**Kick-off: handheld data collection gripper**

A consortium of public universities is tendering for handheld grippers to record human demonstrations for robot learning. An operator holds the unit, works two fingers with the same hand, and the unit records what the hand does. We plan on 250 a year.

**Gripping**
- Opening 88 mm. Fingertips may shift fore or aft by no more than 1 mm as they close, to match the robots' jaws.
- Grip force 20 N, payload 2 kg. Full closing within 0.5 s; the jaws reopen when the hand relaxes.
- It must survive a 200 N squeeze on whatever the fingers pull.

**Recording**
- One 180 degree colour view that includes the fingertips, two more views for tracking, from either side of it, and depth.
- Jaw opening known to 0.5 mm, also straight after power-up.
- The sites own Vive Tracker 3.0 units: 79 x 70.9 x 44.1 mm, 75 g, with a 1/4-20 UNC socket 7 mm deep and a recess for a 4 mm locating pin 14 mm from it.
- Host link by USB-C. The ports give 5 V at 1.5 A; the electronics may draw 5.3 W.

**Use**
- Indoors at 25 °C, four hours of recording at a stretch.
- At most 800 g with the tracker. With the cable unplugged it must fit a case compartment 310 x 200 x 175 mm.
- A 40 N tug on the cable must not reach its socket.
- Site technicians must be able to change a worn finger in five minutes with one key.

**Money and making**
The tender price allows a manufacturing cost of €1,500, without the tracker. We are a small instrument workshop. Tooling for the whole product is capped at €10,000, and two bench fitters do all assembly, so nothing should need setting by feel.

## Design

**What the hand has to supply**

The payload sets the grip. Two kilograms weigh 19.6 N. Soft natural rubber at a friction of 0.8 on two pads holds 2 x 0.8 x 20 = 32 N at full grip, a margin of 1.6.

A motor would need 2 x 20 N x 0.088 m/s = 3.5 W at the fingers to close in half a second, so about 7 W at 50 % efficiency. The port gives 7.5 W and the electronics may take 5.3 W of that. The hand therefore does the work, which also saves the cost and mass of a drive.

The ratio is a compromise. At 1:1 between trigger and jaw the fingers would have to pull 44 mm, which is too far. I halve that to 22 mm, and each jaw moves twice as far as the trigger. The price is force: 20 N x 2 jaws x 2 = 80 N, plus a return spring of up to 10.8 N and friction, so about 95 N from two fingers at full grip. Holding 2 kg without margin takes about 63 N.

**Keeping the tips on a straight line**

A parallelogram linkage keeps the pads parallel, but the tips swing on an arc. For 44 mm of travel and 1 mm of fore-and-aft shift, its links must be about 22²/(2 x 1) = 242 mm long, which won't fit the case. So the jaws slide on ball guides across the front of the body.

The worst guide load comes from the 200 N squeeze, which puts 50 N on each jaw. The right jaw's rack runs 39.6 mm behind the rails' seat, and its pad ends 85 mm ahead of it. The moment is 50 N x 125 mm = 6.2 N m. One short size 7 carriage carries 2.8 N m and fails. A short size 9 carriage carries 7.4 N m, which leaves little margin. A long one would do, but 40 mm of carriage and 44 mm of travel on each side, with clearances and walls, come to about 173 mm of the 175 allowed. It would also add some 16 g a jaw.

I use two rows instead: one size 7 carriage above, and two size 5 carriages in line 22.5 mm below it. Together they are good for 11.3 N m. The lower pair spans 32 mm, so each side needs 76 mm with the travel, and the body is 156 mm wide. The distance between the rows also carries the payload: 9.8 N x 85 mm on a finger becomes a couple of about 37 N.

**One gear for both jaws**

A 24-tooth gear of module 0.8 stands between two jaw racks, so the jaws must move alike. On the same shaft a 12-tooth pinion meets the trigger's rack. The two jaw racks load the gear in opposite directions, so their forces cancel and leave only torque. The trigger's tooth load, 200/cos 20° = 213 N, is shared by a 4 x 9 mm ball bearing on each side of the pinion.

The small pinion sees nearly 1,000 MPa on its flanks at 200 N. It is case-hardened 16MnCr5, running on a rack of quenched and tempered 42CrMo4. The gear and jaw racks carry far less and are hard-anodised 7075 aluminium, to save mass.

Two fitters can't set meshes by feel. Dowels place the racks, and the gear is cut 0.16 mm deeper, which widens the play of each jaw mesh from 0.1 to 0.22 mm, or about 0.16 mm after coating. That absorbs the scatter of plates and arms. A post 0.25 mm behind each jaw rack backs it if a hard squeeze pushes it away.

Full travel turns the shaft 44/9.6 rad = 263 degrees. Since that is less than one turn, a magnet in the gear and an angle chip above it know the opening at power-up.

A pivoted trigger with a 45 mm arm would turn 28 degrees under the fingers and need a link to the rack. Mine slides on a long size 9 carriage. With both fingers pulling, the lever to the rack is 45 mm, so the moment is 9 N m; with the middle finger alone it is about 11 N m. The carriage is rated at 18.6 N m. An aluminium gear frame holds this rail, the lower bearing and the plate behind the jaw rails, and its crossbar is screwed to the grip. The hand's load so bypasses most of the printed body.

**A head that sees the tips and stays cool**

The main lens stands 75 mm above the guide, and the tips lie about 65 mm ahead of it. They appear some 49 degrees below its axis, well inside a half-view of 90 degrees. All four cameras sit on one bent aluminium carrier, because separate mounts in printed plastic would let their angles drift apart. The tracker sits on a seat tilted back by 32 degrees, with an aluminium plate beneath to hold its pin.

Processor and cameras take 4.7 W, the blower 0.4 W, and the angle chip with its controller and supply the rest. At the blower's free flow of 0.25 l/s the air warms by 5.3/(0.00025 x 1.2 x 1,005) = 18 K. The blower pushes it up a ten-channel heat sink and out through slots ahead of the tracker.

The host cable plugs straight into the processor. A 3.5 mm P-clip bites its 4 mm jacket and takes the pull before the plug does. The only lead to the body is the angle chip's, which runs up the hollow neck with a loop so the lid can lift. No wire moves with a jaw.

**Shapes without moulds**

There are eleven nylon pieces. Even at €4,000 a mould they would need €44,000, over four times the tooling cap. They are sintered from PA12 powder and painted. That asks for walls of about 2 mm, 0.3 mm between nesting pieces, brass inserts for most screws, and a way out for powder from every hollow. It frees me from draft, so neck and lid are one piece. The guides' plate, holders and frame are milled, because rails and bearings need true seats. The carrier, arms and tracker plate are laser-cut. Guides, bearings, cameras, blower and leads are bought.

**Building and mending it**

The gear frame is built up on the bench with trigger rail, slider, shaft and rail plate, then laid into the base. Jaw rails, carriages, holders, arms and racks follow, then the angle chip, trigger and spring. The grip's halves close round the spring's guide. Next come the lid, carrier, cameras and boards, then the tracker's seat and the front shell. The rear cover slides on along the cable and comes off again with four screws. The fingers go on last, each with one M3 cross screw. The tongue they fit on isn't centred on that screw's line, so a finger can't be screwed on upside down.

**Check against the brief**

- Opening 88 mm: met, 44 mm a jaw between rubber buffer and pad contact.
- Fore-and-aft shift of 1 mm: met, since the rails are straight.
- 20 N and 2 kg: met by calculation, at about 95 N on the trigger, for objects held near their centre of mass and at a friction of 0.8.
- Closing in 0.5 s: met; it asks 44 mm/s of the fingers. To reopen the jaws, the spring still has 6.6 N at the open end, or about 1.6 N a jaw; that this beats the guides' friction is to be tested.
- 200 N squeeze: the guides hold it by rating. The tempered rack's flanks and the printed fingers, trigger and grip are to be tested.
- Opening to 0.5 mm: play in two meshes gives about 0.3 mm. Finger flex under grip adds to that, and so does the angle chip's error, at 0.34 mm a degree, so to be tested. Both must be worked out before release; if they exceed the 0.2 mm left, the fingers must be stiffer or the chip calibrated.
- Views, tracker and USB-C: met. The tips appear some 49 degrees below the main lens's axis, of 90; a tracking camera sits 42 mm to either side, and the depth camera above. The tracker's screw goes 5.5 mm into the 7 mm socket, and the pin stands 14 mm from it. The host cable is USB-C.
- 5.3 W: not shown. The ratings add up to 5.25 W, but leave out the loss in making the cameras' 3.3 V from 5 V. Unless the processor's 3 W covers it, a thriftier camera or blower is needed.
- Four hours at 25 °C: missed for the hand. About 95 N at full grip is a heavy pull for long sessions, and the cost of the short travel. Repeated over four hours it can strain the hand, so the gearing, the trigger's slide and the return spring with its guide must be changed before release to give a longer, lighter pull. Still to be worked out are how light it must be and how the slide then fits: a 16-tooth pinion would ask for 29 mm and about 75 N, but carriage and travel would take 69 mm, and the body is only 65.5 mm deep. A 200 N squeeze then puts more than 50 N on each jaw, for which the jaw guides must be checked again. The model still has the short, heavy pull. The heat is to be tested; I estimate 48 °C at the carrier. The air's 18 K holds only at free flow, so what passes the heat sink and slots must first be worked out.
- Mass: met, against 800 g. Summing the pieces gives about 720 g with the tracker, slightly over my own aim of 635 g plus 75 g.
- Case: missed as written. The unit itself fits, at 180 long, 156 wide and about 276 mm high, but its cable can only be unplugged with the rear cover off. That is the price of plugging it straight into the processor. Before release the head must get a USB-C socket that can be reached from outside, with the tug still kept off it. Still to be worked out are where the socket and its lead find room behind the processor, and what holds the cable against the tug yet lets it go without opening the head. The model doesn't have this socket yet.
- 40 N tug: to be tested; I estimate that the clip holds about 50 N.
- Finger change: one screw and one key; the time is to be tested.
- Setting by feel: none at guides and meshes. The fitter only measures both jaws to the same distance from the middle before the racks drop in.
- Tooling: no moulds; jigs, hob and broach are not costed. €1,500: not costed. The hand drive, printed shells, laser-cut sheet and stock guides serve it, but both sums stay open until they are costed for 250 a year, before release.

The jaw guides have only their end wipers against dust. I accept that indoors.

design.py (build123d, millimetres) builds the pieces and their assembly, and ends with product, the parts list, where each made piece names the folder of its shop programs. Its other words: bodies: what moves as one, the first standing still; joins: how the copies of a body hold; joints: a tree, each at 0 in the pose drawn; holds_by: the pair that keeps a setting, or hand, or load; stops: copies that meet at the end of a range; couples: gears, screws, belts and cables; springs: their two ends; cables: drawn only; order: each copy with the way it comes from, and how far; show: about six seconds of the product at work; stands: false if it is held, hung or bolted down; carries: the load of its use; yearly: how many are made in a year; spec: the ratings, loads, sizes and flows of such a product; tools: tool points with their payload. Part 1 of 3:

FILE: design.py
"""Handheld data collection gripper with two sliding fingers.

The hand's index and middle finger pull a sliding trigger. Its rack turns a 12-tooth pinion, and the 24-tooth gear on
the same shaft draws the two jaw racks together: 22 mm at the trigger shut 88 mm between the pads. A spring opens the
jaws, and a magnet on the gear tells an angle chip how far. The head holds three fisheyes and a depth camera, is cooled
by a small blower, and carries the tracker.
Fingers point to -x, the left jaw is at -y, and the sole lies on z = 0.
"""
import functools
import math
from types import SimpleNamespace

from build123d import *


WALL, SKIN = 2, 1.6  # printed shells, and their lightly loaded fields
GAP = 0.3  # between printed pieces that nest
LEAD_IN = 0.3
PRESS = 0.02  # holes that slip over dowel pins are reamed this much over size
DOWEL_FLOAT = 0.4  # in a rack or a holder's tab, the second dowel's slot is this much longer than wide
UP = (Align.CENTER, Align.CENTER, Align.MIN)
DOWN = (Align.CENTER, Align.CENTER, Align.MAX)
SIDES = (-1, 1)

# Screws, by thread: clearance hole, counterbore, socket head, countersunk head, key
CLEAR = {2: 2.4, 2.5: 2.9, 3: 3.4, 4: 4.5}
COUNTERBORE = {2: 4.2, 2.5: 5, 3: 6}
CAP_HEAD = {2: 3.8, 2.5: 4.5, 3: 5.5}
SUNK_HEAD = {2: 4.48, 2.5: 5.6, 3: 6.72}
KEY = {2: 1.5, 2.5: 2, 3: 2.5}
INSERT_D = {2: 3, 2.5: 3.5, 3: 4, 4: 5}
INSERT_L = {2: 3, 2.5: 4, 3: 4, 4: 4}
BUTTON_HEAD = {3: (5.7, 1.65), 4: (7.6, 2.2)}  # ISO 7380

# Motion
JAW_STROKE = 44
JAW_SHUT = 4  # each jaw stands this far in from its buffer
TRIGGER_STROKE = 22
GRIP_FORCE = 20  # about 95 N from two fingers give it; at a friction of 0.8 the pads hold the payload from 63 N
HAND_FORCE = 200  # the hardest squeeze on the trigger
PAYLOAD_KG = 2

# Gearing
MODULE = 0.8
PRESSURE_ANGLE = 20
BACKLASH = 0.1
STUB = 0.8 * MODULE  # the addendum of the pinion and of the trigger's rack, whose tip so stays off the base circle
GEAR_TEETH, PINION_TEETH, PINION_SHIFT = 24, 12, 0.35
GEAR_SHIFT = -0.2  # the gear is cut deeper, which leaves the jaw racks room for their coat and their scatter
PITCH = math.pi * MODULE
GEAR_R, PINION_R = MODULE * GEAR_TEETH / 2, MODULE * PINION_TEETH / 2
FACE = 5
PINION_X = 30

MGN5 = SimpleNamespace(rail_w=5, rail_h=3.6, waist=4.2, pitch=15, screw=2, hole=2.4, bore=3.6, sink=0.8, width=12, height=6, gap=1.5, block=9.6, cap=3.2, along=0, across=8, tap=1.5, ball_way=(1.2, 1.3))
MGN7 = SimpleNamespace(rail_w=7, rail_h=4.8, waist=5.8, pitch=15, screw=2, hole=2.4, bore=4.2, sink=2.3, width=17, height=8, gap=1.5, block=13.5, cap=4.5, along=8, across=12, tap=2.5, ball_way=(2, 1.8))
MGN9 = SimpleNamespace(rail_w=9, rail_h=6.5, waist=7.4, pitch=20, screw=3, hole=3.5, bore=6, sink=3.5, width=20, height=10, gap=2, block=29.9, cap=5, along=16, across=15, tap=3, ball_way=(2, 1.8))

# Body; its pieces have their origin on its underside, below the middle of the rails' seat
BODY_Z, BODY_H, LID_H = 118, 34, 5
BASE_H = BODY_H - LID_H
BODY_HALF, BODY_SIDE_L, BODY_L, BODY_REAR_HALF = 78, 26, 67, 38
BODY_FRONT, BODY_CORNER, BODY_EDGE = 1.5, 7, 1.2
FIELD_Y, RIM_H = 28, 3  # the thin fields begin here, and end this far under the rim
SILL_X, SILL_Y, SILL_H = (4.3, 6.3), 16, 9  # a rib from each corner block to the grip's screw
YOKE_T, YOKE_HALF, YOKE_Z = 5, 17, 7.6  # the rear wall is thicker where it alone joins the floor's halves
LID_SCREWS = [(x, s * y) for x, y in ((15, 71), (60, 32)) for s in SIDES]
LID_BOSS, LID_BOSS_H, LID_POST, LID_SINK = 8, 7, 4.5, 3.2
CROWN_SCREWS, FRAME_SCREWS = ([(x, s * 21) for s in SIDES] for x in (9.5, 61))  # both pairs go into the grip
GRIP_SCREWS = CROWN_SCREWS + FRAME_SCREWS
FLOOR_WINDOW = ((0, -12), (57.6, 15.6))  # the trigger's slide hangs through it
BUFFER_X, BUFFER_D, BUFFER_H, BUFFER_STEM, BUFFER_STEM_L, BUFFER_BARB = 8, 6, 3, 3, 6.5, 4.2

# Guide across the front
GUIDE_Z, UPPER_Z, LOWER_Z = 135, 10.5, -12  # the guide's middle, and the two rows of rails from there
JAW_RAIL_L, LOWER_RAIL_L, JAW_RAIL_Y = 70, 77, 39
JAW_RAIL_HOLES = [k * MGN7.pitch for k in range(-2, 3)]  # from a rail's middle
JAW_Y = 59  # middle of each upper carriage
LOWER_Y = (-9.5, 6.5)  # the two lower carriages, outward from there
PLATE_T, PLATE_H, PLATE_HALF = 4, BODY_H - 2 * (WALL + GAP), BODY_HALF - WALL - GAP
PLATE_BAND, PLATE_STEP = (LOWER_Z + MGN5.rail_w / 2, UPPER_Z - MGN7.rail_w / 2), 0.5  # the rails butt against this band
PLATE_SLOT, PLATE_SLOT_Y, PLATE_WEB = 5, (6, 69), 1.2  # the holders' tabs run in these slots
PLATE_THIN, PLATE_THIN_Y = 3, (14, 65)  # thinner where the rails stiffen it
PLATE_RELIEF, PLATE_RELIEF_Y, PLATE_RELIEF_R = 14, (5, 73.5), 3.5  # along the band's middle
RAIL_HOLES = [(s * (JAW_RAIL_Y + y), z) for z in (UPPER_Z, LOWER_Z) for s in SIDES for y in JAW_RAIL_HOLES]
CORNER_HOLES = [h for h in RAIL_HOLES if abs(h[0]) > JAW_RAIL_Y + MGN7.pitch]  # these screws go on into the base
PLATE_TAPS = [h for h in RAIL_HOLES if h not in CORNER_HOLES]
POST_SCREWS = (-6, 3)  # heights from the guide's middle

# Right finger holder; origin on the upper carriage's seat, level with the guide's middle
HOLDER_T, HOLDER_W, HOLDER_H, HOLDER_R = 6, 20, 2 * UPPER_Z + MGN7.width, 1
HOLDER_FOOT_Y, HOLDER_FOOT_Z, HOLDER_STEP = -12.5, -4, MGN7.height - MGN5.height  # it reaches in and back to the lower carriages
HOLDER_FACE = [(HOLDER_W / 2, -HOLDER_H / 2), (HOLDER_W / 2, HOLDER_H / 2), (-HOLDER_W / 2, HOLDER_H / 2), (HOLDER_FOOT_Y, HOLDER_FOOT_Z), (HOLDER_FOOT_Y, -HOLDER_H / 2)]
UPPER_SCREWS = [(s * MGN7.along / 2, UPPER_Z + MGN7.across / 2) for s in SIDES]
LOWER_SCREWS = [(y, LOWER_Z + t * MGN5.across / 2) for y in LOWER_Y for t in SIDES]
HOLDER_SEAT, LOWER_SEAT = 2, 0.8  # the screws' heads bear this far ahead of the origin
HOLDER_POCKETS, HOLDER_POCKET_R = [((1, 8.5), (-4, 13), HOLDER_SEAT), ((-6.5, 3.5), (-17.5, -6.5), 0)], 3.5  # y, z and floor; behind the finger
TONGUE_Y, TONGUE_Z, TONGUE_L, TONGUE_EDGE = (-7, 0), (-5, 9), 11, 0.6  # above the cross screw's line, so that each finger fits one way only
TONGUE_BORE = (sum(TONGUE_Y) / 2, 5)  # it lightens the tongue
TAB_Y, TAB_T, TAB_L = (-HOLDER_W / 2, 2), 3, 23
TAB_SCREW, TAB_DOWELS = (10, -4), [(7.2, -7.6), (12.8, -0.4)]  # x from the rails' seat; the dowels take the arm's moment
CROSS_SCREW_X = 4  # ahead of the holder
BUFFER_Y = JAW_Y + JAW_SHUT + TAB_Y[1]

# Right finger; origin in the middle of the holder's front
FINGER_L, PAD_L, PAD_T, PAD_R, PAD_SUNK = 72, 18, 1.5, 1, 0.5
PAD_Y = JAW_STROKE - JAW_SHUT - JAW_Y  # the gripping face
FINGER_SIDE = [(0, 30), (-5.5, 30), (-19, 16.5), (-FINGER_L, 7), (-FINGER_L, 0), (-5, -26), (0, -26)]
TAPER_L, TIP_Y = FINGER_L - PAD_L - 2, PAD_Y + PAD_T - PAD_SUNK
TAPER = math.atan((-HOLDER_W / 2 - TIP_Y) / TAPER_L)  # of the inner face
FINGER_PLAN = [(0, -HOLDER_W / 2), (-TAPER_L, TIP_Y), (-FINGER_L, TIP_Y), (-FINGER_L, -14), (-19, 3.5), (-5, 10), (0, 10)]
SCOOP_SIDE = [(-8, 23), (-18, 13), (-64, 5), (-64, -0.5), (-8, -22)]
SCOOP_PLAN = [(-8, 12), (-8, 3), (-14, 2), (-64, -13), (-64, 12)]
PAD_SIDE = [(1 - FINGER_L, 6), (1 - FINGER_L, 0.6), (1 + PAD_L - FINGER_L, -6.4), (1 + PAD_L - FINGER_L, 9.3)]
INNER_PAD_SIDE = [(-51.5, 9.5), (-51.5, -7), (-9, -23), (-9, 17)]  # along the inner face
CROSS_SEAT_Y = 8
RIB_W, RIB_X, RIB_Z = 2.5, -1.5, (-3.5, 7.5)  # in the socket
ROOT_POCKET_Z = ((-18.5, -7.5), (11.5, 18.5))  # these pockets open into the core, and let its powder out
ROOT_POCKET_PLAN = [(0, -8), (0, 8), (-5.5, 8), (-5.5, 1), (-11.5, 0.5), (-11.5, -9)]

# Gear frame and what it carries, with heights from the frame's underside, on the pinion's axis
FRAME_Z = BODY_Z + WALL
FRAME_FRONT, FRAME_HALF, FRAME_T, FRAME_R = PLATE_T - PINION_X, 7.5, 5, 5.5
CROSSBAR_X, CROSSBAR_HALF = (27.5, 34.5), 24.5  # takes the trigger's moment straight to the grip
LEDGE_HALF, LEDGE_Y, LEDGE_TOP = 14, -17.5, 11
RACK_BACK, RACK_PLAY = 6.4, 0.25  # each jaw rack runs clear of a post opposite the mesh, which backs it in a hard squeeze
POST_FACE, POST_HALF, POST_TOP, REAR_POST_T = GEAR_R + RACK_BACK + RACK_PLAY, 3.25, 24.5, 4
POSTS = [(FRAME_FRONT, -POST_FACE), (POST_FACE, POST_FACE + REAR_POST_T)]
SHOULDER_H, RAIL_PLAY = 1, 0.3  # two shoulders under the bearing
RAIL_GROOVE = (-MGN9.rail_w / 2 - RAIL_PLAY, MGN9.rail_w / 2)  # the trigger's rail lies against the shoulder that takes the teeth's thrust; the other only guides it in
BEARING_BORE, BEARING_D, BEARING_W, BEARING_RING, BEARING_LIP = 4, 9, 4, 5.6, 7.4  # 684
BEARING_SEAT = 8.99  # 9 N7
FRAME_PLAN = [  # corners and their radii
    (CROSSBAR_X[1], -CROSSBAR_HALF, 3), (CROSSBAR_X[1], CROSSBAR_HALF, 3), (CROSSBAR_X[0], CROSSBAR_HALF, 3), (CROSSBAR_X[0], POST_HALF, FRAME_R), (LEDGE_HALF, FRAME_HALF, 0), (-LEDGE_HALF, FRAME_HALF, 0),
    (FRAME_FRONT, POST_HALF, 0), (FRAME_FRONT, -POST_HALF, 0), (-LEDGE_HALF, -POST_HALF, FRAME_R), (-LEDGE_HALF, LEDGE_Y, 0), (LEDGE_HALF, LEDGE_Y, 0), (LEDGE_HALF, -POST_HALF, FRAME_R),
    (CROSSBAR_X[0], -POST_HALF, FRAME_R), (CROSSBAR_X[0], -CROSSBAR_HALF, 3)]
BRIDGE_PLAN = [(-LEDGE_HALF, LEDGE_Y), (LEDGE_HALF, LEDGE_Y), (LEDGE_HALF, -FRAME_HALF), (5.5, FRAME_HALF), (-5.5, FRAME_HALF), (-LEDGE_HALF, -FRAME_HALF)]
BRIDGE_T, BRIDGE_R = 5, 2
BRIDGE_SCREWS = [(s * 10, -13) for s in SIDES]
BRIDGE_DOWELS = [(s * 5, -10) for s in SIDES]
BRIDGE_SINK, DOWEL_D, DOWEL_L = 2.6, 2.5, 6
STANDOFFS, STANDOFF_L, STUD_L, STANDOFF_TAP = [(s * 4, -14.8) for s in SIDES], 10, 3, 4
COLLAR_D, COLLAR_L, END_FLOAT = 5.4, 0.5, 0.2  # the upper bearing locates the shaft, the lower one lets it float
SHAFT_D, SHAFT_L, FLATS, FLAT_L = 3.99, 20.5, 3.2, 6.8  # two flats drive the gear, and its set screw takes up their play
SHAFT_Z = FRAME_T - BEARING_W
TEETH_Z = BEARING_W + COLLAR_L  # along the shaft
HUB_D, HUB_Z, GEAR_Z, SET_SCREW_Z, SET_SCREW_L = 9, 1.3, 4.5, 3.1, 3  # from the upper bearing's top
GEAR_SEAT = LEDGE_TOP + BEARING_W
MAGNET_D, MAGNET_H, MAGNET_SUNK, MAGNET_POCKET = 6, 2.5, 1.5, 6.1
ENCODER_X, ENCODER_Y, ENCODER_T, ENCODER_R, ENCODER_PLUG_X = (-10, 8), (-18.5, 9), 1, 1.5, -6.3
BOARD_HOLE = 2.2

# Racks and their arms
RACK_PITCHES, RACK_AHEAD, RACK_FOOT, RACK_FOOT_L = 23, 3, 0.5, 18
RACK_HOLE_X, RACK_SCREW_Y = 3.5, 41.3  # behind the pitch line, and from the pinion
RACK_DOWEL_Y = [RACK_SCREW_Y + s * 6.5 for s in SIDES]  # the dowels set the mesh
ARM_T, ARM_R, ARM_Z, ARM_FRONT = 2.5, 1.5, GUIDE_Z + TAB_T / 2, 4.8
ARM_TAB = (JAW_Y + TAB_Y[0], JAW_Y + TAB_Y[1])
ARM_END, ARM_REACH = (32, 50.5), POST_FACE - 0.5  # under the rack's foot, and clear of the post
LONG_ARM = [(ARM_FRONT, ARM_TAB[0]), (38, ARM_TAB[0]), (38, ARM_END[0]), (PINION_X + ARM_REACH, ARM_END[0]), (PINION_X + ARM_REACH, ARM_END[1]), (30, ARM_TAB[1]), (ARM_FRONT, ARM_TAB[1])]
SHORT_ARM = [(ARM_FRONT, -ARM_TAB[0]), (PINION_X - ARM_REACH, -ARM_TAB[0]), (PINION_X - ARM_REACH, -ARM_END[0]), (21, -ARM_END[0]), (21, -ARM_TAB[0]), (15.5, -ARM_TAB[1]), (ARM_FRONT, -ARM_TAB[1])]
TRIGGER_PITCHES, TRIGGER_RACK_Y = 11, PINION_R + PINION_SHIFT * MODULE

# Trigger, its slider and its spring, with their origin in the middle of the carriage's face
TRIGGER_SHUT = JAW_SHUT * PINION_R / GEAR_R
TRIGGER_X, TRIGGER_Z = 23.5, FRAME_Z - MGN9.height  # it has 1.5 left after the pads meet, for the fingers' flex
TRIGGER_RAIL_L, TRIGGER_RAIL_X = 62, TRIGGER_X - TRIGGER_SHUT + TRIGGER_STROKE / 2
TRIGGER_RAIL_HOLES = [6 + k * MGN9.pitch for k in (-1, 0, 1)]  # from the rail's middle, to either side of the bearing
SLIDER_X, SLIDER_T, SLIDER_Y, SLIDER_WALL = (-15, 12.5), 3.5, (-11.5, 15), 4.5
SLIDER_TOP, WALL_Y = MGN9.height + FRAME_T + COLLAR_L, SLIDER_Y[1] - SLIDER_WALL / 2
SLIDER_LIP, SLIDER_SINK = 2, 1.8  # the lip lies against the carriage's datum side, and takes the teeth's thrust
SLIDER_SCREWS = [(s * MGN9.along / 2, t * MGN9.across / 2) for s in SIDES for t in SIDES]  # they end 0.7 short of the carriage's 3 deep threads
TRIGGER_RACK_X, WALL_HOLE_L = PINION_X - 3.5 * PITCH - TRIGGER_X, 5
TRIGGER_RACK_SCREWS, TRIGGER_RACK_DOWELS = ([(TRIGGER_RACK_X + s * x, WALL_Y) for s in SIDES] for x in (4.5, 10))
TRIGGER_SCREWS = [(s * 6.5, 0) for s in SIDES]
TRIGGER_W, TRIGGER_BACK, TRIGGER_BOTTOM, TRIGGER_ROOF, TRIGGER_PLAY = 16, 15.5, -33, 4.8, 0.6
TRIGGER_FACE = [(-20, -SLIDER_T), (-19, -16), (-23.5, -27), (-23, -37.5), (-27.5, -48)]  # a hollow each for index and middle finger
BLADE_BACK = [(-19, -50), (-15.5, -39), (-11, TRIGGER_BOTTOM)]  # the lower hollow stays ahead of the front strap
TRIGGER_R, TRIGGER_EDGE = 3, 2.5
SPRING_D, SPRING_WIRE, SPRING_COILS, SPRING_FREE = 10, 0.8, 28, 88  # 6.6 N with the jaws open, 10.8 N shut
SPRING_Z, SPRING_NOSE, SPRING_SEAT = 92, -12, 63
SPRING_FITTED = SPRING_SEAT - TRIGGER_X - SPRING_NOSE
GUIDE_D, GUIDE_L, GUIDE_HEAD, GUIDE_HEAD_L, GUIDE_NOSE = 7.8, 27.5, 14, 3, 1
NOSE_L, GUIDE_LAND = 2, 5.5  # the screw's head meets the guide's land 0.5 beyond the open stop, so the spring is captive
SHOULDER_D, SHOULDER_L, SHOULDER_HEAD, SHOULDER_THREAD_L = 3, 30, (5, 2), 3.8
GUIDE_BORE, GUIDE_ROOM, POCKET_LEAD_IN = SHOULDER_D + GAP, SHOULDER_HEAD[0] + 0.4, 0.8

# Grip; rows are height along the raked axis, front, rear, half width, front radius, rear radius
GRIP_X, GRIP_RAKE = 71.5, 12
GRIP_HALF_L, GRIP_HALF_W, GRIP_R = 19, 15, 11.5
HANDLE = (-GRIP_HALF_L, GRIP_HALF_L, GRIP_HALF_W, GRIP_R, GRIP_R)
GRIP_ROWS = [(-6, -44.5, 13, 17.5, 13, 4), (10, -43, 15.5, 17.5, 13, 4), (21, -41, 18, 17, 13, 7), (25, -37.5, 18.7, 16.5, 13, 9), (28, -29, 19, 15.5, 12.5, 10.5), (32, -21.5, 19, 15, 12, 11.5), (38, *HANDLE), (122, *HANDLE)]
GRIP_ROOM = [(-6, -42.5, 11, 15.5, 11, 2), (10, -41, 13.5, 15.5, 11, 2), (20.5, -39, 16, 15, 11, 5), (23.5, -35.8, 16.5, 14.5, 11, 7), (26, -28.2, 16.8, 13.7, 10.5, 8), (30.5, -20, 16.8, 13, 10, 9.3), (38, -16.8, 16.8, 12.8, 9.3, 9.3), (124, -16.8, 16.8, 12.8, 9.3, 9.3)]
FOOT_Z = 2
TOE_SCOOP, TOE_SCOOP_R = (37, 22, 31.5), 16  # a hollow on each side, where the toe leaves the handle
CROWN_X, CROWN_HALF, CROWN_Z, CROWN_R = (-1, 74), 17.5, 104, (4, 13)  # the block under the body
EAR_D, EAR_H = 8, 8
GRIP_BOSSES = [(40, 11), (76, 18), (56.6, 70)]  # x, z
GRIP_BOSS_D, GRIP_SCREW_SEAT = 7.5, 3
STRAP_T, STRAP_SUNK, STRAP_EDGE, STRAP_CORNER = 1.5, 1, 4.3, 4.5
FRONT_STRAP, BACK_STRAP = (40, 77), (39, 96)  # from, to along the axis
SOLE_X, SOLE_HALF, SOLE_H = (51, 88), 20, 6
SOLE_SCREWS = [(66, s * 10) for s in SIDES]
SOLE_HOLE_D, SOLE_HOLE_X = 2, 69

# Neck; rows are z, front, half width, shoulder, x and y of the flank, tail, half width of the tail
NECK_ROWS = [(151, 3, 60, 8, 27, 21, 56, 5), (155, 2.7, 42, 9.5, 25, 17, 50, 4.5), (160, 1.5, 31, 10.5, 22, 14, 41, 4), (167, -1.5, 26.5, 9, 17, 13, 30, 4), (176, -7, 25.5, 6, 12, 14, 18, 5), (187, -15, 27, 6, 8, 17, 8.8, 8)]
NECK_ROOM = [(149, 5.2, 44, 8, 26, 18, 47, 3), (155, 4.8, 33, 8.5, 24, 14, 44, 2.4), (160, 3.6, 27.5, 8.5, 21, 11.5, 36, 2), (167, 0.7, 24, 7, 15.5, 11, 26.5, 2), (176, -4.5, 23.3, 4, 10, 13, 15.3, 3.5), (184.5, -10.5, 24, 3.5, 6.3, 15, 8, 6)]
NECK_FLOOR, SOCKET_ROOM = 1.2, 2  # the floor keeps the encoder lead's loop off the racks, and is open round the encoder's socket
SPIGOT_HALF, SPIGOT_H, SPIGOT_ROOM = 26, 8, 11.5  # the head stands on this
NECK_SCREWS = [(-7.5, s * 17) for s in SIDES]

# Head; its pieces have their origin level with the main lens
LENS_Z = 210
HEAD_FRONT, HEAD_HALF, HEAD_TOP, HEAD_BOTTOM = -17, 55, 35, -23
HEAD_FACE = [(19, HEAD_TOP), (HEAD_HALF, 24), (HEAD_HALF, -11), (31, HEAD_BOTTOM)]
HEAD_TAPER_X, HEAD_TAPER = 14, 40
JOWL_Z, JOWL_LEAN = -8, 35  # below this height the slanted sides lean in
HEAD_EDGE, HEAD_ROUND = 2, 2.5
SEAM_X, SEAM_Z, SEAM_U = 9, 1, 10  # SEAM_U is measured down the tracker's seat
SEAT_X, SEAT_Z, SEAT_TILT, SEAT_REAR, REAR_H = 37, 17, 32, 27, 24
SEAT = Location((SEAT_X, 0, SEAT_Z), (0, SEAT_TILT, 0))
VENTS, VENT_PITCH, VENT_W, VENT_L, VENT_X = 12, 2.2, 1.3, 4.5, 5.5
TOP_SCREWS, TOP_SEAT = [(-8, s * 29) for s in SIDES], 29.5
FRONT_SCREWS = [(s * 22, -18) for s in SIDES]  # into the neck
SIDE_SCREWS, SIDE_TONGUE_H = [(5.5, z) for z in (4.5, 12)], 15  # x, z on each side
SEAT_SCREWS = [(-14, s * 39.5) for s in SIDES]  # u, y on the seat's corners
CORNER_ARM_W, CORNER_ARM_Z, CORNER_BOSS_H = 4, (19.5, 23.5), 5  # they go into these arms of the front shell, whose bosses are open below
COVER_SCREWS = [(26, -3.5), (38, -4)]  # x, z on each slanted side
SHELL_TONGUE_T = 3.5  # the seat shell's tongues under side and cover screws; the inserts' holes go right through
RING_D, RING_LAND, RING_TOP, RING_H, RING_SPIGOT, RING_BORE = 30, 1, 24, 3.5, 21, 18
LENS_D, LENS_OUT, SIDE_LENS_D, SIDE_LENS_HOLE, SIDE_LENS_Y = 17, 4, 6, 7, 42
WINDOW_Y, WINDOW_Z, WINDOW_D, WINDOW_HOLE, WINDOW_T = 5, 20.5, 8, 6, 1  # one for the depth camera's flash, one for its lens
WINDOWS = [(s * WINDOW_Y, 0) for s in SIDES]
DEPTH_W, DEPTH_H, DEPTH_R, SEAL_T, SEAL_FITTED = 20, 9, 1.5, 2, 1.4  # foam parts the two light paths
CORD_Y, CORD_DROP, CORD_D = -2, 17.5, 4
BUSH_HOLE, BUSH_LIP = (13.5, 7.5), 1.2  # the hole passes a USB-C plug
CLIP_U, CLIP_W, CLIP_T, CLIP_BEND, CLIP_SCREW, CLIP_END, CLIP_HOLE, CLIP_GAP = 18.5, 10, 1.2, 1, 10, 15, 4.4, 0.2  # P-clip
CLIP_BORE = 3.5  # a size under the cord, so that it bites into the jacket
FIN_Y, FIN_T, FIN_H = CORD_Y + CLIP_BORE / 2 + CLIP_T, 6, 13  # it is screwed to this fin of the seat shell

# Sensor carrier and boards
WEB_X, CARRIER_T, CARRIER_R = 2, 2, 2
FLANGE_Z, FLANGE_HALF, FLANGE_FRONT = HEAD_BOTTOM + SPIGOT_H, 25, -13
EAR_Z, EAR_Y = 25.5, (23.5, 34.5)  # the carrier's two top ears
WING_HALF, WING_HALF_H, BROW_HALF, BROW_Z = 49, 11, 18, 31
CAMERA_BASE = 2
MAIN_SCREWS = [(s * 14, 0) for s in SIDES]
WING_SCREWS = [(s * SIDE_LENS_Y, t * 8) for s in SIDES for t in SIDES]
DEPTH_SCREWS = [(s * 15, WINDOW_Z) for s in SIDES]
CAMERA_SCREWS = MAIN_SCREWS + WING_SCREWS + DEPTH_SCREWS
BOARD_Z, BOARD_W, BOARD_H, BOARD_T, BOARD_R, BOARD_PITCH = 6, 52, 32, 1.6, 2, (45, 25)
BOARD_SCREWS = [(s * BOARD_PITCH[0] / 2, BOARD_Z + t * BOARD_PITCH[1] / 2) for s in SIDES for t in SIDES]
REAR_SPACER, REAR_SPACER_STUD, REAR_SPACER_TAP, WEB_BACK = 5, 4, 3, WEB_X + CARRIER_T
PROCESSOR_X = WEB_BACK + STANDOFF_L
INTERFACE_X, INTERFACE_Y, INTERFACE_W = PROCESSOR_X + BOARD_T + REAR_SPACER, BOARD_PITCH[0] / 2, 20  # on the processor's two right posts
INTERFACE_SCREWS = [(y, z) for y, z in BOARD_SCREWS if y > 0]
CAMERA_SOCKET_PITCH, LEAD_HOLE_Y, LEAD_HOLE_D = 7, 29.5, 5.5
GROMMET_D, GROMMET_BORE, GROMMET_LIP = 7.5, 3.5, 1
WEB_WINDOWS, WEB_WINDOW_D = [(s * 21.5, BOARD_Z + t * 4.5) for s in SIDES for t in SIDES], 7  # they lighten it, and let the blower draw air past the cameras
LEAD_HOLES = [(s * LEAD_HOLE_Y, BOARD_Z + t * CAMERA_SOCKET_PITCH) for s in SIDES for t in SIDES]
LINK_PLUG, ENCODER_PLUG, BLOWER_PLUG = (6, 2), (-5.5, -6.5), (5.5, -6.5)  # y, z from the interface board's middle
HOST_PLUG, LINK_END = (-23.5, 0), (8.5, LINK_PLUG[1])  # and from the processor's
WIDE_SOCKET, SMALL_SOCKET, BLOWER_SOCKET = (4.3, 8.3), (2.9, 6), (2.9, 4)  # JST GH 4-way, JST SH 4-way and 2-way, upright
SOCKET_H, SOCKET_WALL, PLUG_TOP = 4.2, 0.5, 6.3
USB_SHELL, USB_SHELL_L, USB_SOCKET, USB_SOCKET_H = (8.25, 2.4), 6.65, (8.94, 3.26), 7.5  # USB Type-C, upright
USB_GRIP_Y, USB_GRIP_W, USB_GRIP_H, USB_GRIP_Z = (-4, 7), 12, 6.5, USB_SOCKET_H + GAP  # the angled plug's moulding

# Cooling: a blower on the carrier's back drives air up the heat sink and out of the vents
CHIP, CHIP_H, CHIP_Z, THERMAL_T, THERMAL_FITTED = 14, 2, 14.5, 2, 1.5  # the gap pad is squeezed by a quarter
BLOWER, BLOWER_T, BLOWER_Z, BLOWER_WALL, ROTOR_D, ROTOR_PIN = 25, 5, -5, 0.6, 20, 3
SINK_T, SINK_Z = STANDOFF_L - CHIP_H - THERMAL_FITTED, (BLOWER_Z + BLOWER / 2, BROW_Z - 0.5)
CHANNELS, CHANNEL_W, FIN_W = 10, 1.5, 1  # as deep as the blower is thick; the carrier closes them
SINK_HALF = (CHANNELS * (CHANNEL_W + FIN_W) + FIN_W) / 2
LUG_Y, LUG_HALF, LUG_T, LUG_R = 15.5, 3, 2, 2.2
SINK_SCREWS, BLOWER_SCREWS = ([(s * LUG_Y, z) for s in SIDES] for z in (CHIP_Z, BLOWER_Z - 2.5))
SINK_SIDE = [(SINK_HALF, SINK_Z[0], 0), (SINK_HALF, CHIP_Z - LUG_HALF, LUG_R), (LUG_Y + LUG_HALF, CHIP_Z - LUG_HALF, LUG_R), (LUG_Y + LUG_HALF, CHIP_Z + LUG_HALF, LUG_R), (SINK_HALF, CHIP_Z + LUG_HALF, LUG_R), (SINK_HALF, SINK_Z[1], 0)]
SINK_PLAN = [(-y, z, r) for y, z, r in SINK_SIDE[:1]] + SINK_SIDE + [(-y, z, r) for y, z, r in SINK_SIDE[:0:-1]]
SKIRT_T = 1.5  # keeps the warm air under the vents
WEB_TAPS = CAMERA_SCREWS + BOARD_SCREWS + SINK_SCREWS + BLOWER_SCREWS

# Vive Tracker 3.0: 79 x 70.9 x 44.1, 1/4-20 UNC socket and a recess for a locating pin
TRACKER_PRONG = [(26, 0), (29, 3), (32, 10), (35.5, 20), (39.5, 30), (42, 37), (41, 42), (36, 44), (31, 42), (28, 35.5), (25, 28.5), (20, 24), (13, 22.7), (7, 22.8)]
TRACKER_VALLEY = [(26, 0), (28.3, 2.5), (29.3, 6), (29.5, 9.5), (28.8, 12.5), (27.5, 15), (26, 16.8), (24, 18.2), (22, 19.2), (20, 20), (17.5, 20.8), (14.5, 21.6), (11, 22.3), (7, 22.8)]
TRACKER_FLANK = [(0, 1), (7, 0.99), (13.5, 0.9), (18, 0.62), (23.5, 0.3), (33, 0.08), (46, 0.01), (60, 0)]  # angle from a prong, share of its height
TRIPOD_D, TRIPOD_PITCH, TRIPOD_DEEP, TRIPOD_CLEAR = 6.35, 1.27, 7, 6.6
PIN_U, PIN_D, PIN_L = -14, 4, 8
TRACKER_PLATE_U, TRACKER_PLATE_W, TRACKER_PLATE_T, TRACKER_PLATE_R = (-19, 6.5), 24, 2, 4
SEAT_RIB, SEAT_FLANGE, SEAT_RIB_EDGE = (3, 12.5), (6.5, 4), 2  # along the seat, and square to it; the chamfer lets the host plug out

SIN_RAKE, COS_RAKE = math.sin(math.radians(GRIP_RAKE)), math.cos(math.radians(GRIP_RAKE))
RAKED = Plane((GRIP_X, 0, 0), (COS_RAKE, 0, SIN_RAKE), (-SIN_RAKE, 0, COS_RAKE))


# ---- shapes that several pieces use

def facing(at, way):
    """The place at a point, with its z along way."""
    return Plane(origin=at, z_dir=way).location


def span(xs, ys, zs, mode=Mode.ADD):
    """Adds or cuts a box between three pairs of coordinates."""
    add(Solid.make_box(*(max(p) - min(p) for p in (xs, ys, zs)), Plane((min(xs), min(ys), min(zs)))), mode=mode)


def eased(rows, count):
    """Rows at even steps, on curves through the given ones that never overshoot them."""
    steps = [math.hypot(b[0] - a[0], max(abs(v - u) for u, v in zip(a[1:], b[1:]))) for a, b in zip(rows, rows[1:])]
    rates = [[(v - u) / h for u, v in zip(a, b)] for a, b, h in zip(rows, rows[1:], steps)]
    slopes = [rates[0], *([2 * p * q / (p + q) if p * q > 0 else 0 for p, q in zip(a, b)] for a, b in zip(rates, rates[1:])), rates[-1]]
    out = []
    for i in range(count):
        s, k = i * sum(steps) / (count - 1), 0
        while k < len(steps) - 1 and s > steps[k]:
            s, k = s - steps[k], k + 1
        t, h = s / steps[k], steps[k]
        out.append([(1 + 2 * t) * (1 - t) ** 2 * a + t * (1 - t) ** 2 * h * p + t * t * (3 - 2 * t) * b + t * t * (t - 1) * h * q for a, b, p, q in zip(rows[k], rows[k + 1], slopes[k], slopes[k + 1])])
    return out


def rounded_plan(front, rear, half, front_r, rear_r):
    """A rectangle along x with one radius on its front corners and another on its rear ones."""
    with BuildSketch() as plan:
        Polygon((front, -half), (rear, -half), (rear, half), (front, half), align=None)
        fillet(plan.vertices().group_by(Axis.X)[0], front_r)
        fillet(plan.vertices().group_by(Axis.X)[-1], rear_r)
    return plan.sketch


def rounded_corners(corners):
    """A polygon whose corners are given with their radii."""
    with BuildSketch() as plan:
        Polygon(*[(x, y) for x, y, _ in corners], align=None)
        for x, y, radius in corners:
            if radius:
                fillet(plan.vertices().sort_by_distance((x, y, 0))[0], radius)
    return plan.sketch


def gear_outline(teeth, shift=0, addendum=MODULE):
    """Involute teeth, with one on +x."""
    angle, r = math.radians(PRESSURE_ANGLE), MODULE * teeth / 2
    base, tip, root = r * math.cos(angle), r + MODULE * shift + addendum, r - MODULE * (1.25 - shift)
    involute = lambda a: math.tan(a) - a
    half = lambda at: (PITCH / 2 + 2 * shift * MODULE * math.tan(angle) - BACKLASH) / (2 * r) + involute(angle) - involute(math.acos(min(base / at, 1)))
    polar = lambda at, a: (at * math.cos(a), at * math.sin(a))
    radii, step = [root] + [base + (tip - base) * k / 5 for k in range(1, 6)], 2 * math.pi / teeth
    with BuildSketch() as wheel:
        with BuildLine():
            for middle in (k * step for k in range(teeth)):
                for s in SIDES:
                    Spline(*[polar(at, middle + s * half(at)) for at in radii])
                ThreePointArc(polar(tip, middle - half(tip)), polar(tip, middle), polar(tip, middle + half(tip)))
                ThreePointArc(polar(root, middle + half(root)), polar(root, middle + step / 2), polar(root, middle + step - half(root)))
        make_face()
    return wheel.sketch


def rack_gap():
    """One gap of a rack whose pitch line is the x axis and whose teeth point to -y."""
    half = lambda y: PITCH / 4 - y * math.tan(math.radians(PRESSURE_ANGLE))
    root, out = 1.25 * MODULE, -1.25 * MODULE
    with BuildSketch() as gap:
        Polygon((-half(out), out), (half(out), out), (half(root), root), (-half(root), root), align=None)
    return gap.sketch


def dowel_seats(hole, slot):
    """A round hole that places the piece, and a slot in line with it whose flanks keep it from turning."""
    along = Vector(slot) - Vector(hole)
    with BuildSketch() as seats:
        with Locations(hole):
            Circle((DOWEL_D + PRESS) / 2)
        with Locations(slot):
            SlotCenterToCenter(DOWEL_FLOAT, DOWEL_D + PRESS, rotation=math.degrees(math.atan2(along.Y, along.X)))
    return seats.sketch


@functools.cache
def insert_hole(d, extra=1.5):
    """The hole of a heat-set insert, from z = 0 down, with room for the screw's tip."""
    with BuildPart() as hole:
        Cylinder(INSERT_D[d] / 2, INSERT_L[d], align=DOWN)
        Cylinder(CLEAR[d] / 2, INSERT_L[d] + extra, align=DOWN)
    return hole.part


@functools.cache
def sunk_hole(d, depth):
    """A countersunk clearance hole, from z = 0 down."""
    with BuildPart() as hole:
        Cylinder(CLEAR[d] / 2, depth, align=DOWN)
        Cone(CLEAR[d] / 2, SUNK_HEAD[d] / 2, (SUNK_HEAD[d] - CLEAR[d]) / 2, align=DOWN)
        Cylinder(SUNK_HEAD[d] / 2, 1, align=UP)
    return hole.part


# ---- body

def body_plan(inset=0):
    """The six-sided plan. An inset one stays open at the front."""
    outline = [(BODY_FRONT - 2 * inset, -BODY_HALF), (BODY_SIDE_L, -BODY_HALF), (BODY_L, -BODY_REAR_HALF), (BODY_L, BODY_REAR_HALF), (BODY_SIDE_L, BODY_HALF), (BODY_FRONT - 2 * inset, BODY_HALF)]
    with BuildSketch() as plan:
        Polygon(*outline, align=None)
        fillet([v for v in plan.vertices() if v.X > PLATE_T], BODY_CORNER)
        if inset:
            offset(amount=-inset)
    return plan.sketch


def make_base():
    guide = GUIDE_Z - BODY_Z
    with BuildPart() as base:
        extrude(body_plan(), BASE_H)
        chamfer([e for e in base.edges().group_by(Axis.Z)[0] if e.center().X > PLATE_T], BODY_EDGE)
        extrude(Pos(0, 0, WALL) * body_plan(WALL), BASE_H, mode=Mode.SUBTRACT)
        with BuildSketch(Plane.XY.offset(SKIN)):  # thinner beside the grip, below a rim
            add(body_plan(SKIN))
            Rectangle(2 * BODY_L, 2 * FIELD_Y, mode=Mode.SUBTRACT)
            Rectangle(2 * SILL_X[1], 2 * BODY_HALF, mode=Mode.SUBTRACT)
        extrude(amount=BASE_H - RIM_H - SKIN, mode=Mode.SUBTRACT)
        with Locations(*[(x, y, BASE_H) for x, y in LID_SCREWS]):
            Cylinder(LID_BOSS / 2, LID_BOSS_H, align=DOWN)
            Cylinder(LID_POST / 2, BASE_H - 1, align=DOWN)
        for s in SIDES:  # corner blocks behind the rail plate, their ribs, and webs that tie the bosses to the wall
            span((PLATE_T, 13), (s * (BUFFER_Y + 1), s * (BODY_HALF - SKIN + GAP)), (1, BASE_H))
            span((PLATE_T, 10), (s * (BUFFER_Y + 1), s * 73), (1, BODY_H - WALL - GAP))
            span((PLATE_T - 1, 13), (s * BUFFER_Y, s * (BUFFER_Y + BUFFER_H)), (guide - 4, guide + 5), Mode.SUBTRACT)
            span(SILL_X, (s * SILL_Y, s * (BUFFER_Y + 1)), (1, SILL_H))
            span((60, BODY_L - SKIN + GAP), (s * 31, s * 33), (1, BASE_H - RIM_H))
            with Locations(facing((BUFFER_X, s * BODY_HALF, guide), (0, s, 0))):
                CounterBoreHole(BUFFER_STEM / 2, BUFFER_BARB / 2 + GAP, BODY_HALF - BUFFER_Y - BUFFER_H - BUFFER_STEM_L, BODY_HALF - BUFFER_Y)
        span((BODY_L - YOKE_T, BODY_L - 1), (-YOKE_HALF, YOKE_HALF), (YOKE_Z, BASE_H - RIM_H))
        (x0, y0), (x1, y1) = FLOOR_WINDOW
        span((x0, x1), (y0, y1), (0, WALL), Mode.SUBTRACT)
        for half, top in ((MGN9.rail_w / 2 + TRIGGER_PLAY, WALL), (MGN9.width / 2 + TRIGGER_PLAY, TRIGGER_PLAY)):  # room for the rail's end and its carriage
            span((x1, BODY_L - WALL), (-half, half), (0, top), Mode.SUBTRACT)
        with Locations(*[(x, y, BASE_H) for x, y in LID_SCREWS]):
            add(insert_hole(3), mode=Mode.SUBTRACT)
        with Locations(*[facing((PLATE_T, y, guide + z), (-1, 0, 0)) for y, z in CORNER_HOLES]):
            add(insert_hole(2, 1.2), mode=Mode.SUBTRACT)
        with Locations(*[(x, y, 0) for x, y in GRIP_SCREWS]):
            Cylinder(CLEAR[3] / 2, WALL, align=UP, mode=Mode.SUBTRACT)
    return base.part


def neck_form(rows):
    """A broad front with hollow flanks that run out in a fin."""
    sections = []
    for z, front, half, shoulder, flank_x, flank_y, tail, tail_half in eased(rows, 16):
        with BuildSketch(Plane.XY.offset(z - BODY_Z)) as section:
            with BuildLine():
                Polyline((shoulder, half), (front, half), (front, -half), (shoulder, -half))
                for s in SIDES:
                    Spline((shoulder, s * half), (flank_x, s * flank_y), (tail, s * tail_half))
                Line((tail, -tail_half), (tail, tail_half))
            make_face()
        sections.append(section.sketch)
    with BuildPart() as neck:
        loft(sections)
    return neck.part


def make_lid():
    """The body's cover, in one with the neck."""
    top, front = NECK_ROWS[-1][0] - BODY_Z, HEAD_FRONT + WALL
    with BuildPart() as lid:
        extrude(Pos(0, 0, BASE_H) * body_plan(), LID_H)
        chamfer(lid.edges().group_by(Axis.Z)[-1], BODY_EDGE)
        extrude(Pos(0, 0, BASE_H) * body_plan(WALL), LID_H - WALL, mode=Mode.SUBTRACT)
        with BuildSketch(Plane.XY.offset(BASE_H - 1.5)):  # a lip that locates it in the base
            add(body_plan(WALL + GAP))
            add(body_plan(WALL + GAP + 1.2), mode=Mode.SUBTRACT)
            with Locations((0, 0)):
                Rectangle(2 * BODY_SIDE_L, 2 * BODY_HALF, mode=Mode.SUBTRACT)
            with Locations(*LID_SCREWS):
                Circle(LID_BOSS / 2 + 1, mode=Mode.SUBTRACT)
        extrude(amount=LID_H)
        with Locations(*[(x, y, BASE_H) for x, y in LID_SCREWS]):
            Cylinder(LID_BOSS / 2 + 0.4, LID_H - 1, align=UP)
        add(neck_form(NECK_ROWS))
        span((front, SEAM_X - GAP), (-SPIGOT_HALF, SPIGOT_HALF), (top, top + SPIGOT_H))
        add(neck_form(NECK_ROOM), mode=Mode.SUBTRACT)
        with BuildSketch(Plane.XY.offset(BODY_H - WALL)):  # the neck's floor
            add(body_plan(WALL))
            split(bisect_by=Plane.YZ.offset(PLATE_T))
            with Locations((PINION_X + ENCODER_PLUG_X, 0)):
                RectangleRounded(*(side + 2 * SOCKET_ROOM for side in SMALL_SOCKET), SOCKET_ROOM, mode=Mode.SUBTRACT)
        extrude(amount=NECK_FLOOR)
        span((-8, 7), (-8, 8), (top - 4, top + SPIGOT_H), Mode.SUBTRACT)  # the encoder lead's way
        span((front + WALL, SEAM_X), (-SPIGOT_ROOM, SPIGOT_ROOM), (top + WALL, top + SPIGOT_H), Mode.SUBTRACT)
        span((WEB_X, SEAM_X), (-SPIGOT_HALF, SPIGOT_HALF), (top + WALL, top + SPIGOT_H), Mode.SUBTRACT)
        with Locations(*[(x, y, BODY_H) for x, y in LID_SCREWS]):
            CounterBoreHole(CLEAR[3] / 2, COUNTERBORE[3] / 2, LID_SINK, LID_H)
        with Locations(*[(x, y, top + SPIGOT_H) for x, y in NECK_SCREWS]):
            add(insert_hole(3), mode=Mode.SUBTRACT)
        with Locations(*[facing((front, y, LENS_Z - BODY_Z + z), (-1, 0, 0)) for y, z in FRONT_SCREWS]):
            add(insert_hole(2, 2), mode=Mode.SUBTRACT)
    return lid.part


def make_rail_plate():
    """Origin on the rails' seat, in the middle of the guide."""
    with BuildPart() as plate:
        span((0, PLATE_T), (-PLATE_HALF, PLATE_HALF), (-PLATE_H / 2, PLATE_H / 2))
        span((-PLATE_STEP, 0), (-PLATE_HALF, PLATE_HALF), PLATE_BAND)
        for s in SIDES:
            span((PLATE_THIN, PLATE_T), [s * y for y in PLATE_THIN_Y], (-PLATE_H, PLATE_H), Mode.SUBTRACT)
        with BuildSketch(Plane.YZ.offset(PLATE_THIN - PLATE_WEB)):
            with Locations((0, sum(PLATE_BAND) / 2)), GridLocations(sum(PLATE_RELIEF_Y), 1, 2, 1):
                RectangleRounded(PLATE_RELIEF_Y[1] - PLATE_RELIEF_Y[0], PLATE_RELIEF, PLATE_RELIEF_R)
        extrude(amount=-PLATE_T, mode=Mode.SUBTRACT)
        with BuildSketch(Plane.YZ):
            with GridLocations(sum(PLATE_SLOT_Y), 1, 2, 1):
                SlotOverall(PLATE_SLOT_Y[1] - PLATE_SLOT_Y[0], PLATE_SLOT)
            with Locations(*PLATE_TAPS):
                Circle(1)
            with Locations(*CORNER_HOLES):
                Circle(CLEAR[2] / 2)
        extrude(amount=PLATE_T, mode=Mode.SUBTRACT)
        with Locations(*[facing((-PLATE_STEP, 0, z), (-1, 0, 0)) for z in POST_SCREWS]):
            CounterSinkHole(CLEAR[3] / 2, SUNK_HEAD[3] / 2 + PLATE_STEP, counter_sink_angle=90)
    return plate.part

# ---- jaws

def make_holder():
    """The right jaw's."""
    with BuildPart() as holder:
        with BuildSketch(Plane.YZ.offset(HOLDER_STEP)):
            Polygon(*HOLDER_FACE, align=None)
            fillet(vertices(), HOLDER_R)
        extrude(amount=-HOLDER_T - HOLDER_STEP)
        span((0, HOLDER_STEP), (-HOLDER_W, HOLDER_W), (TAB_T / 2, HOLDER_H), Mode.SUBTRACT)
        with BuildSketch(Plane.YZ.offset(-HOLDER_T)):
            with Locations((sum(TONGUE_Y) / 2, sum(TONGUE_Z) / 2)):
                RectangleRounded(TONGUE_Y[1] - TONGUE_Y[0], TONGUE_Z[1] - TONGUE_Z[0], HOLDER_R)
        extrude(amount=-TONGUE_L)
        chamfer(holder.faces().sort_by(Axis.X)[0].edges(), TONGUE_EDGE)
        for ys, zs, floor in HOLDER_POCKETS:
            with BuildSketch(Plane.YZ.offset(-HOLDER_T)), Locations((sum(ys) / 2, sum(zs) / 2)):
                RectangleRounded(ys[1] - ys[0], zs[1] - zs[0], HOLDER_POCKET_R)
            extrude(amount=HOLDER_T - floor, mode=Mode.SUBTRACT)
        with Locations(facing((-HOLDER_SEAT, *TONGUE_BORE), (-1, 0, 0))):
            Cylinder(COUNTERBORE[2] / 2, HOLDER_T + TONGUE_L, align=UP, mode=Mode.SUBTRACT)
        span((0, TAB_L), TAB_Y, (-TAB_T / 2, TAB_T / 2))
        for screws, seat in ((UPPER_SCREWS, HOLDER_SEAT), (LOWER_SCREWS, LOWER_SEAT)):
            with Locations(*[facing((-HOLDER_T, y, z), (-1, 0, 0)) for y, z in screws]):
                CounterBoreHole(CLEAR[2] / 2, COUNTERBORE[2] / 2, HOLDER_T - seat, HOLDER_T + HOLDER_STEP)
        with Locations((MGN7.height + TAB_SCREW[0], TAB_SCREW[1])):
            Cylinder(1.25, TAB_T, mode=Mode.SUBTRACT)
        extrude(dowel_seats(*[(MGN7.height + x, y) for x, y in TAB_DOWELS]), TAB_T / 2, both=True, mode=Mode.SUBTRACT)
        with Locations(facing((-HOLDER_T - CROSS_SCREW_X, 0, 0), (0, 1, 0))):
            Cylinder(1.5, HOLDER_W, mode=Mode.SUBTRACT)
    return holder.part


def make_left_holder():
    with BuildPart() as holder:
        add(make_holder())
        mirror(about=Plane.XZ, mode=Mode.REPLACE)
    return holder.part


def on_taper(s):
    """The inner pad's seat in the finger on side s, with x toward the root and y upright."""
    face = Plane((0, -s * HOLDER_W / 2, 0), (math.cos(TAPER), s * math.sin(TAPER), 0), (s * math.sin(TAPER), -math.cos(TAPER), 0))
    return face.offset(-PAD_SUNK if s > 0 else PAD_SUNK - PAD_T)


@functools.cache
def make_right_finger():
    with BuildPart() as scoop:
        with BuildSketch(Plane.XZ):
            Polygon(*SCOOP_SIDE, align=None)
            fillet(vertices(), 2)
        extrude(amount=HOLDER_W, both=True)
        with BuildSketch():
            Polygon(*SCOOP_PLAN, align=None)
        extrude(amount=HOLDER_H, both=True, mode=Mode.INTERSECT)
    with BuildPart() as finger:
        with BuildSketch(Plane.XZ):
            Polygon(*FINGER_SIDE, align=None)
            fillet([v for v in vertices() if v.X < 0], 1.5)
        extrude(amount=HOLDER_W, both=True)
        with BuildSketch():
            Polygon(*FINGER_PLAN, align=None)
        extrude(amount=HOLDER_H, both=True, mode=Mode.INTERSECT)
        add(scoop.part, mode=Mode.SUBTRACT)
        span((-TONGUE_L - GAP, 0), (TONGUE_Y[0] - GAP, TONGUE_Y[1]), (TONGUE_Z[0] - GAP, TONGUE_Z[1] + GAP), Mode.SUBTRACT)
        chamfer(finger.faces().sort_by(Axis.X)[-1].inner_wires()[0].edges(), 2 * LEAD_IN)
        for s, rib, end in zip(SIDES, RIB_Z, TONGUE_Z):  # crush ribs, which the tongue shaves to a fit without play; drawn as shaved
            span((-TONGUE_L, RIB_X), (TONGUE_Y[0] - GAP, TONGUE_Y[0]), (rib - RIB_W / 2, rib + RIB_W / 2))
            span((-TONGUE_L, RIB_X), [(sum(TONGUE_Y) + t * RIB_W) / 2 for t in SIDES], (end, end + s * GAP))
        with BuildSketch(Plane.YZ.offset(-TONGUE_L)):  # the core
            with Locations((-4.7, -2)):
                Rectangle(9.4, 36)
        with BuildSketch(Plane.YZ.offset(-52)):
            with Locations((-13.7, 2)):
                Rectangle(3.6, 12)
        loft(mode=Mode.SUBTRACT)
        for low, high in ROOT_POCKET_Z:
            with BuildSketch(Plane.XY.offset(low)):
                Polygon(*ROOT_POCKET_PLAN, align=None)
            extrude(amount=high - low, dir=(0, 0, 1), mode=Mode.SUBTRACT)
        for seat, outline in ((Plane.XZ.offset(-PAD_Y - PAD_T), PAD_SIDE), (on_taper(1), INNER_PAD_SIDE)):
            with BuildSketch(seat):
                Polygon(*outline, align=None)
                offset(amount=GAP / 2)
            extrude(amount=PAD_T, mode=Mode.SUBTRACT)
        with Locations(facing((-CROSS_SCREW_X, HOLDER_W / 2, 0), (0, 1, 0))):
            CounterBoreHole(CLEAR[3] / 2, COUNTERBORE[3] / 2, HOLDER_W / 2 - CROSS_SEAT_Y, 2 * HOLDER_W)
    return finger.part


def make_left_finger():
    with BuildPart() as finger:
        add(make_right_finger())
        mirror(about=Plane.XZ, mode=Mode.REPLACE)
    return finger.part


def make_pad(outline=PAD_SIDE):
    """Soft natural rubber, 40 Shore A, whose friction is 0.8 and more."""
    with BuildPart() as pad:
        with BuildSketch():
            Polygon(*outline, align=None)
            fillet(vertices(), PAD_R)
        extrude(amount=PAD_T)
    return pad.part


def make_inner_pad():
    return make_pad(INNER_PAD_SIDE)


def on_tab(s, x, y):
    """Where a point of the tab on side s lies in the product's plan."""
    return x, s * (JAW_Y + y)


def on_rack(s, y):
    """The same for a hole of the rack on side s."""
    return PINION_X + s * (GEAR_R + RACK_HOLE_X), s * y


def arm(outline, s):
    """From the tab of the holder on side s to its rack; the origin lies in the product's middle plane."""
    with BuildPart() as plate:
        with BuildSketch():
            Polygon(*outline, align=None)
            fillet(vertices(), ARM_R)
            with Locations(on_tab(s, *TAB_SCREW)):
                Circle(CLEAR[2.5] / 2, mode=Mode.SUBTRACT)
            with Locations(*[on_tab(s, *at) for at in TAB_DOWELS], *[on_rack(s, y) for y in RACK_DOWEL_Y]):
                Circle((DOWEL_D - PRESS) / 2, mode=Mode.SUBTRACT)
            with Locations(on_rack(s, RACK_SCREW_Y)):
                Circle(1.25, mode=Mode.SUBTRACT)
        extrude(amount=ARM_T, dir=(0, 0, 1))
    return plate.part


def make_long_arm():
    return arm(LONG_ARM, 1)


def make_short_arm():
    return arm(SHORT_ARM, -1)


def make_jaw_rack():
    """Along x, teeth toward -y; the origin is the pitch point, level with the foot that lifts it over the other arm."""
    start, end = (RACK_AHEAD - RACK_PITCHES) * PITCH, RACK_AHEAD * PITCH
    with BuildPart() as rack:
        span((start, end), (-MODULE, RACK_BACK), (RACK_FOOT, RACK_FOOT + FACE))
        span((start, start + RACK_FOOT_L), (-MODULE, RACK_BACK), (0, RACK_FOOT))
        with BuildSketch():
            with Locations(*[(start + k * PITCH, 0) for k in range(RACK_PITCHES + 1)]):
                add(rack_gap())
            with Locations((-RACK_SCREW_Y, RACK_HOLE_X)):
                Circle(CLEAR[2.5] / 2)
            add(dowel_seats(*[(-y, RACK_HOLE_X) for y in reversed(RACK_DOWEL_Y)]))
        extrude(amount=RACK_FOOT + FACE, mode=Mode.SUBTRACT)
    return rack.part


# ---- gearing

def make_gear_frame():
    with BuildPart() as frame:
        with BuildSketch():
            add(rounded_corners(FRAME_PLAN))
            with Locations(*[(x - PINION_X, y) for x, y in FRAME_SCREWS]):
                Circle(CLEAR[3] / 2, mode=Mode.SUBTRACT)
        extrude(amount=FRAME_T)
        span((-LEDGE_HALF, LEDGE_HALF), (LEDGE_Y, -FRAME_HALF), (0, LEDGE_TOP))
        for s, post, flank in zip(SIDES, POSTS, RAIL_GROOVE):
            span(post, (-POST_HALF, POST_HALF), (0, POST_TOP))
            span((-LEDGE_HALF, LEDGE_HALF), (flank, s * FRAME_HALF), (-SHOULDER_H, 0))
        chamfer(frame.edges().group_by(Axis.Z)[0] + frame.edges().group_by(Axis.Z)[-1], LEAD_IN)
        with Locations((0, 0, FRAME_T)):
            CounterBoreHole(BEARING_LIP / 2, BEARING_SEAT / 2, BEARING_W)
            Cone(BEARING_SEAT / 2, BEARING_SEAT / 2 + LEAD_IN, LEAD_IN, align=DOWN, mode=Mode.SUBTRACT)
        with Locations(*BRIDGE_SCREWS):
            Cylinder(1.25, LEDGE_TOP, align=UP, mode=Mode.SUBTRACT)
        with Locations(*BRIDGE_DOWELS):
            Cylinder((DOWEL_D - PRESS) / 2, LEDGE_TOP, align=UP, mode=Mode.SUBTRACT)
        with Locations(*[(TRIGGER_RAIL_X + x - PINION_X, 0) for x in TRIGGER_RAIL_HOLES]):
            Cylinder(MGN9.screw / 2, FRAME_T, align=UP, mode=Mode.SUBTRACT)
        with Locations(*[facing((FRAME_FRONT, 0, GUIDE_Z - FRAME_Z + z), (-1, 0, 0)) for z in POST_SCREWS]):
            Cylinder(1.5, -POST_FACE - FRAME_FRONT, align=DOWN, mode=Mode.SUBTRACT)
    return frame.part


def make_bridge():
    with BuildPart() as bridge:
        with BuildSketch():
            Polygon(*BRIDGE_PLAN, align=None)
            fillet(vertices(), BRIDGE_R)
        extrude(amount=BRIDGE_T)
        with Locations(facing((0, 0, 0), (0, 0, -1))):
            CounterBoreHole(BEARING_LIP / 2, BEARING_SEAT / 2, BEARING_W)
            Cone(BEARING_SEAT / 2, BEARING_SEAT / 2 + LEAD_IN, LEAD_IN, align=DOWN, mode=Mode.SUBTRACT)
        with Locations(*[(x, y, BRIDGE_T) for x, y in BRIDGE_SCREWS]):
            CounterBoreHole(CLEAR[2.5] / 2, COUNTERBORE[2.5] / 2, BRIDGE_SINK)
        with Locations(*BRIDGE_DOWELS):
            Hole((DOWEL_D + PRESS) / 2)
        with Locations(*STANDOFFS):
            Hole(1)
    return bridge.part


def make_pinion_shaft():
    """Case-hardened, for 990 MPa on the flanks at the hardest squeeze. It ends 1.5 under the magnet."""
    with BuildPart() as shaft:
        Cylinder(SHAFT_D / 2, SHAFT_L, align=UP)
        chamfer(shaft.edges().filter_by(GeomType.CIRCLE), LEAD_IN)
        with Locations((0, 0, BEARING_W + END_FLOAT)):
            Cylinder(COLLAR_D / 2, FACE + 2 * COLLAR_L - END_FLOAT, align=UP)
        extrude(Pos(0, 0, TEETH_Z) * gear_outline(PINION_TEETH, PINION_SHIFT, STUB), FACE, dir=(0, 0, 1))
        for s in SIDES:
            span((-SHAFT_D, SHAFT_D), (s * (FLATS - PRESS) / 2, s * SHAFT_D), (SHAFT_L - FLAT_L, SHAFT_L), Mode.SUBTRACT)
    return shaft.part


def make_gear():
    with BuildPart() as gear:
        Cylinder(COLLAR_D / 2, HUB_Z, align=UP)
        with Locations((0, 0, HUB_Z)):
            Cylinder(HUB_D / 2, GEAR_Z - HUB_Z, align=UP)
        extrude(Pos(0, 0, GEAR_Z) * gear_outline(GEAR_TEETH, GEAR_SHIFT), FACE, dir=(0, 0, 1))
        with BuildSketch():
            Circle(BEARING_BORE / 2)
            Rectangle(HUB_D, FLATS, mode=Mode.INTERSECT)
        extrude(amount=GEAR_Z + FACE, mode=Mode.SUBTRACT)
        with Locations((0, 0, GEAR_Z + FACE)):
            Hole(MAGNET_POCKET / 2, MAGNET_SUNK)
        with Locations(facing((0, 0, SET_SCREW_Z), (0, 1, 0))):
            Cylinder(1, HUB_D / 2, align=UP, mode=Mode.SUBTRACT)
    return gear.part


def make_encoder_board():
    with BuildPart() as board:
        with BuildSketch():
            with Locations((sum(ENCODER_X) / 2, sum(ENCODER_Y) / 2)):
                RectangleRounded(ENCODER_X[1] - ENCODER_X[0], ENCODER_Y[1] - ENCODER_Y[0], ENCODER_R)
            with Locations(*STANDOFFS):
                Circle(BOARD_HOLE / 2, mode=Mode.SUBTRACT)
        extrude(amount=ENCODER_T)
    return board.part
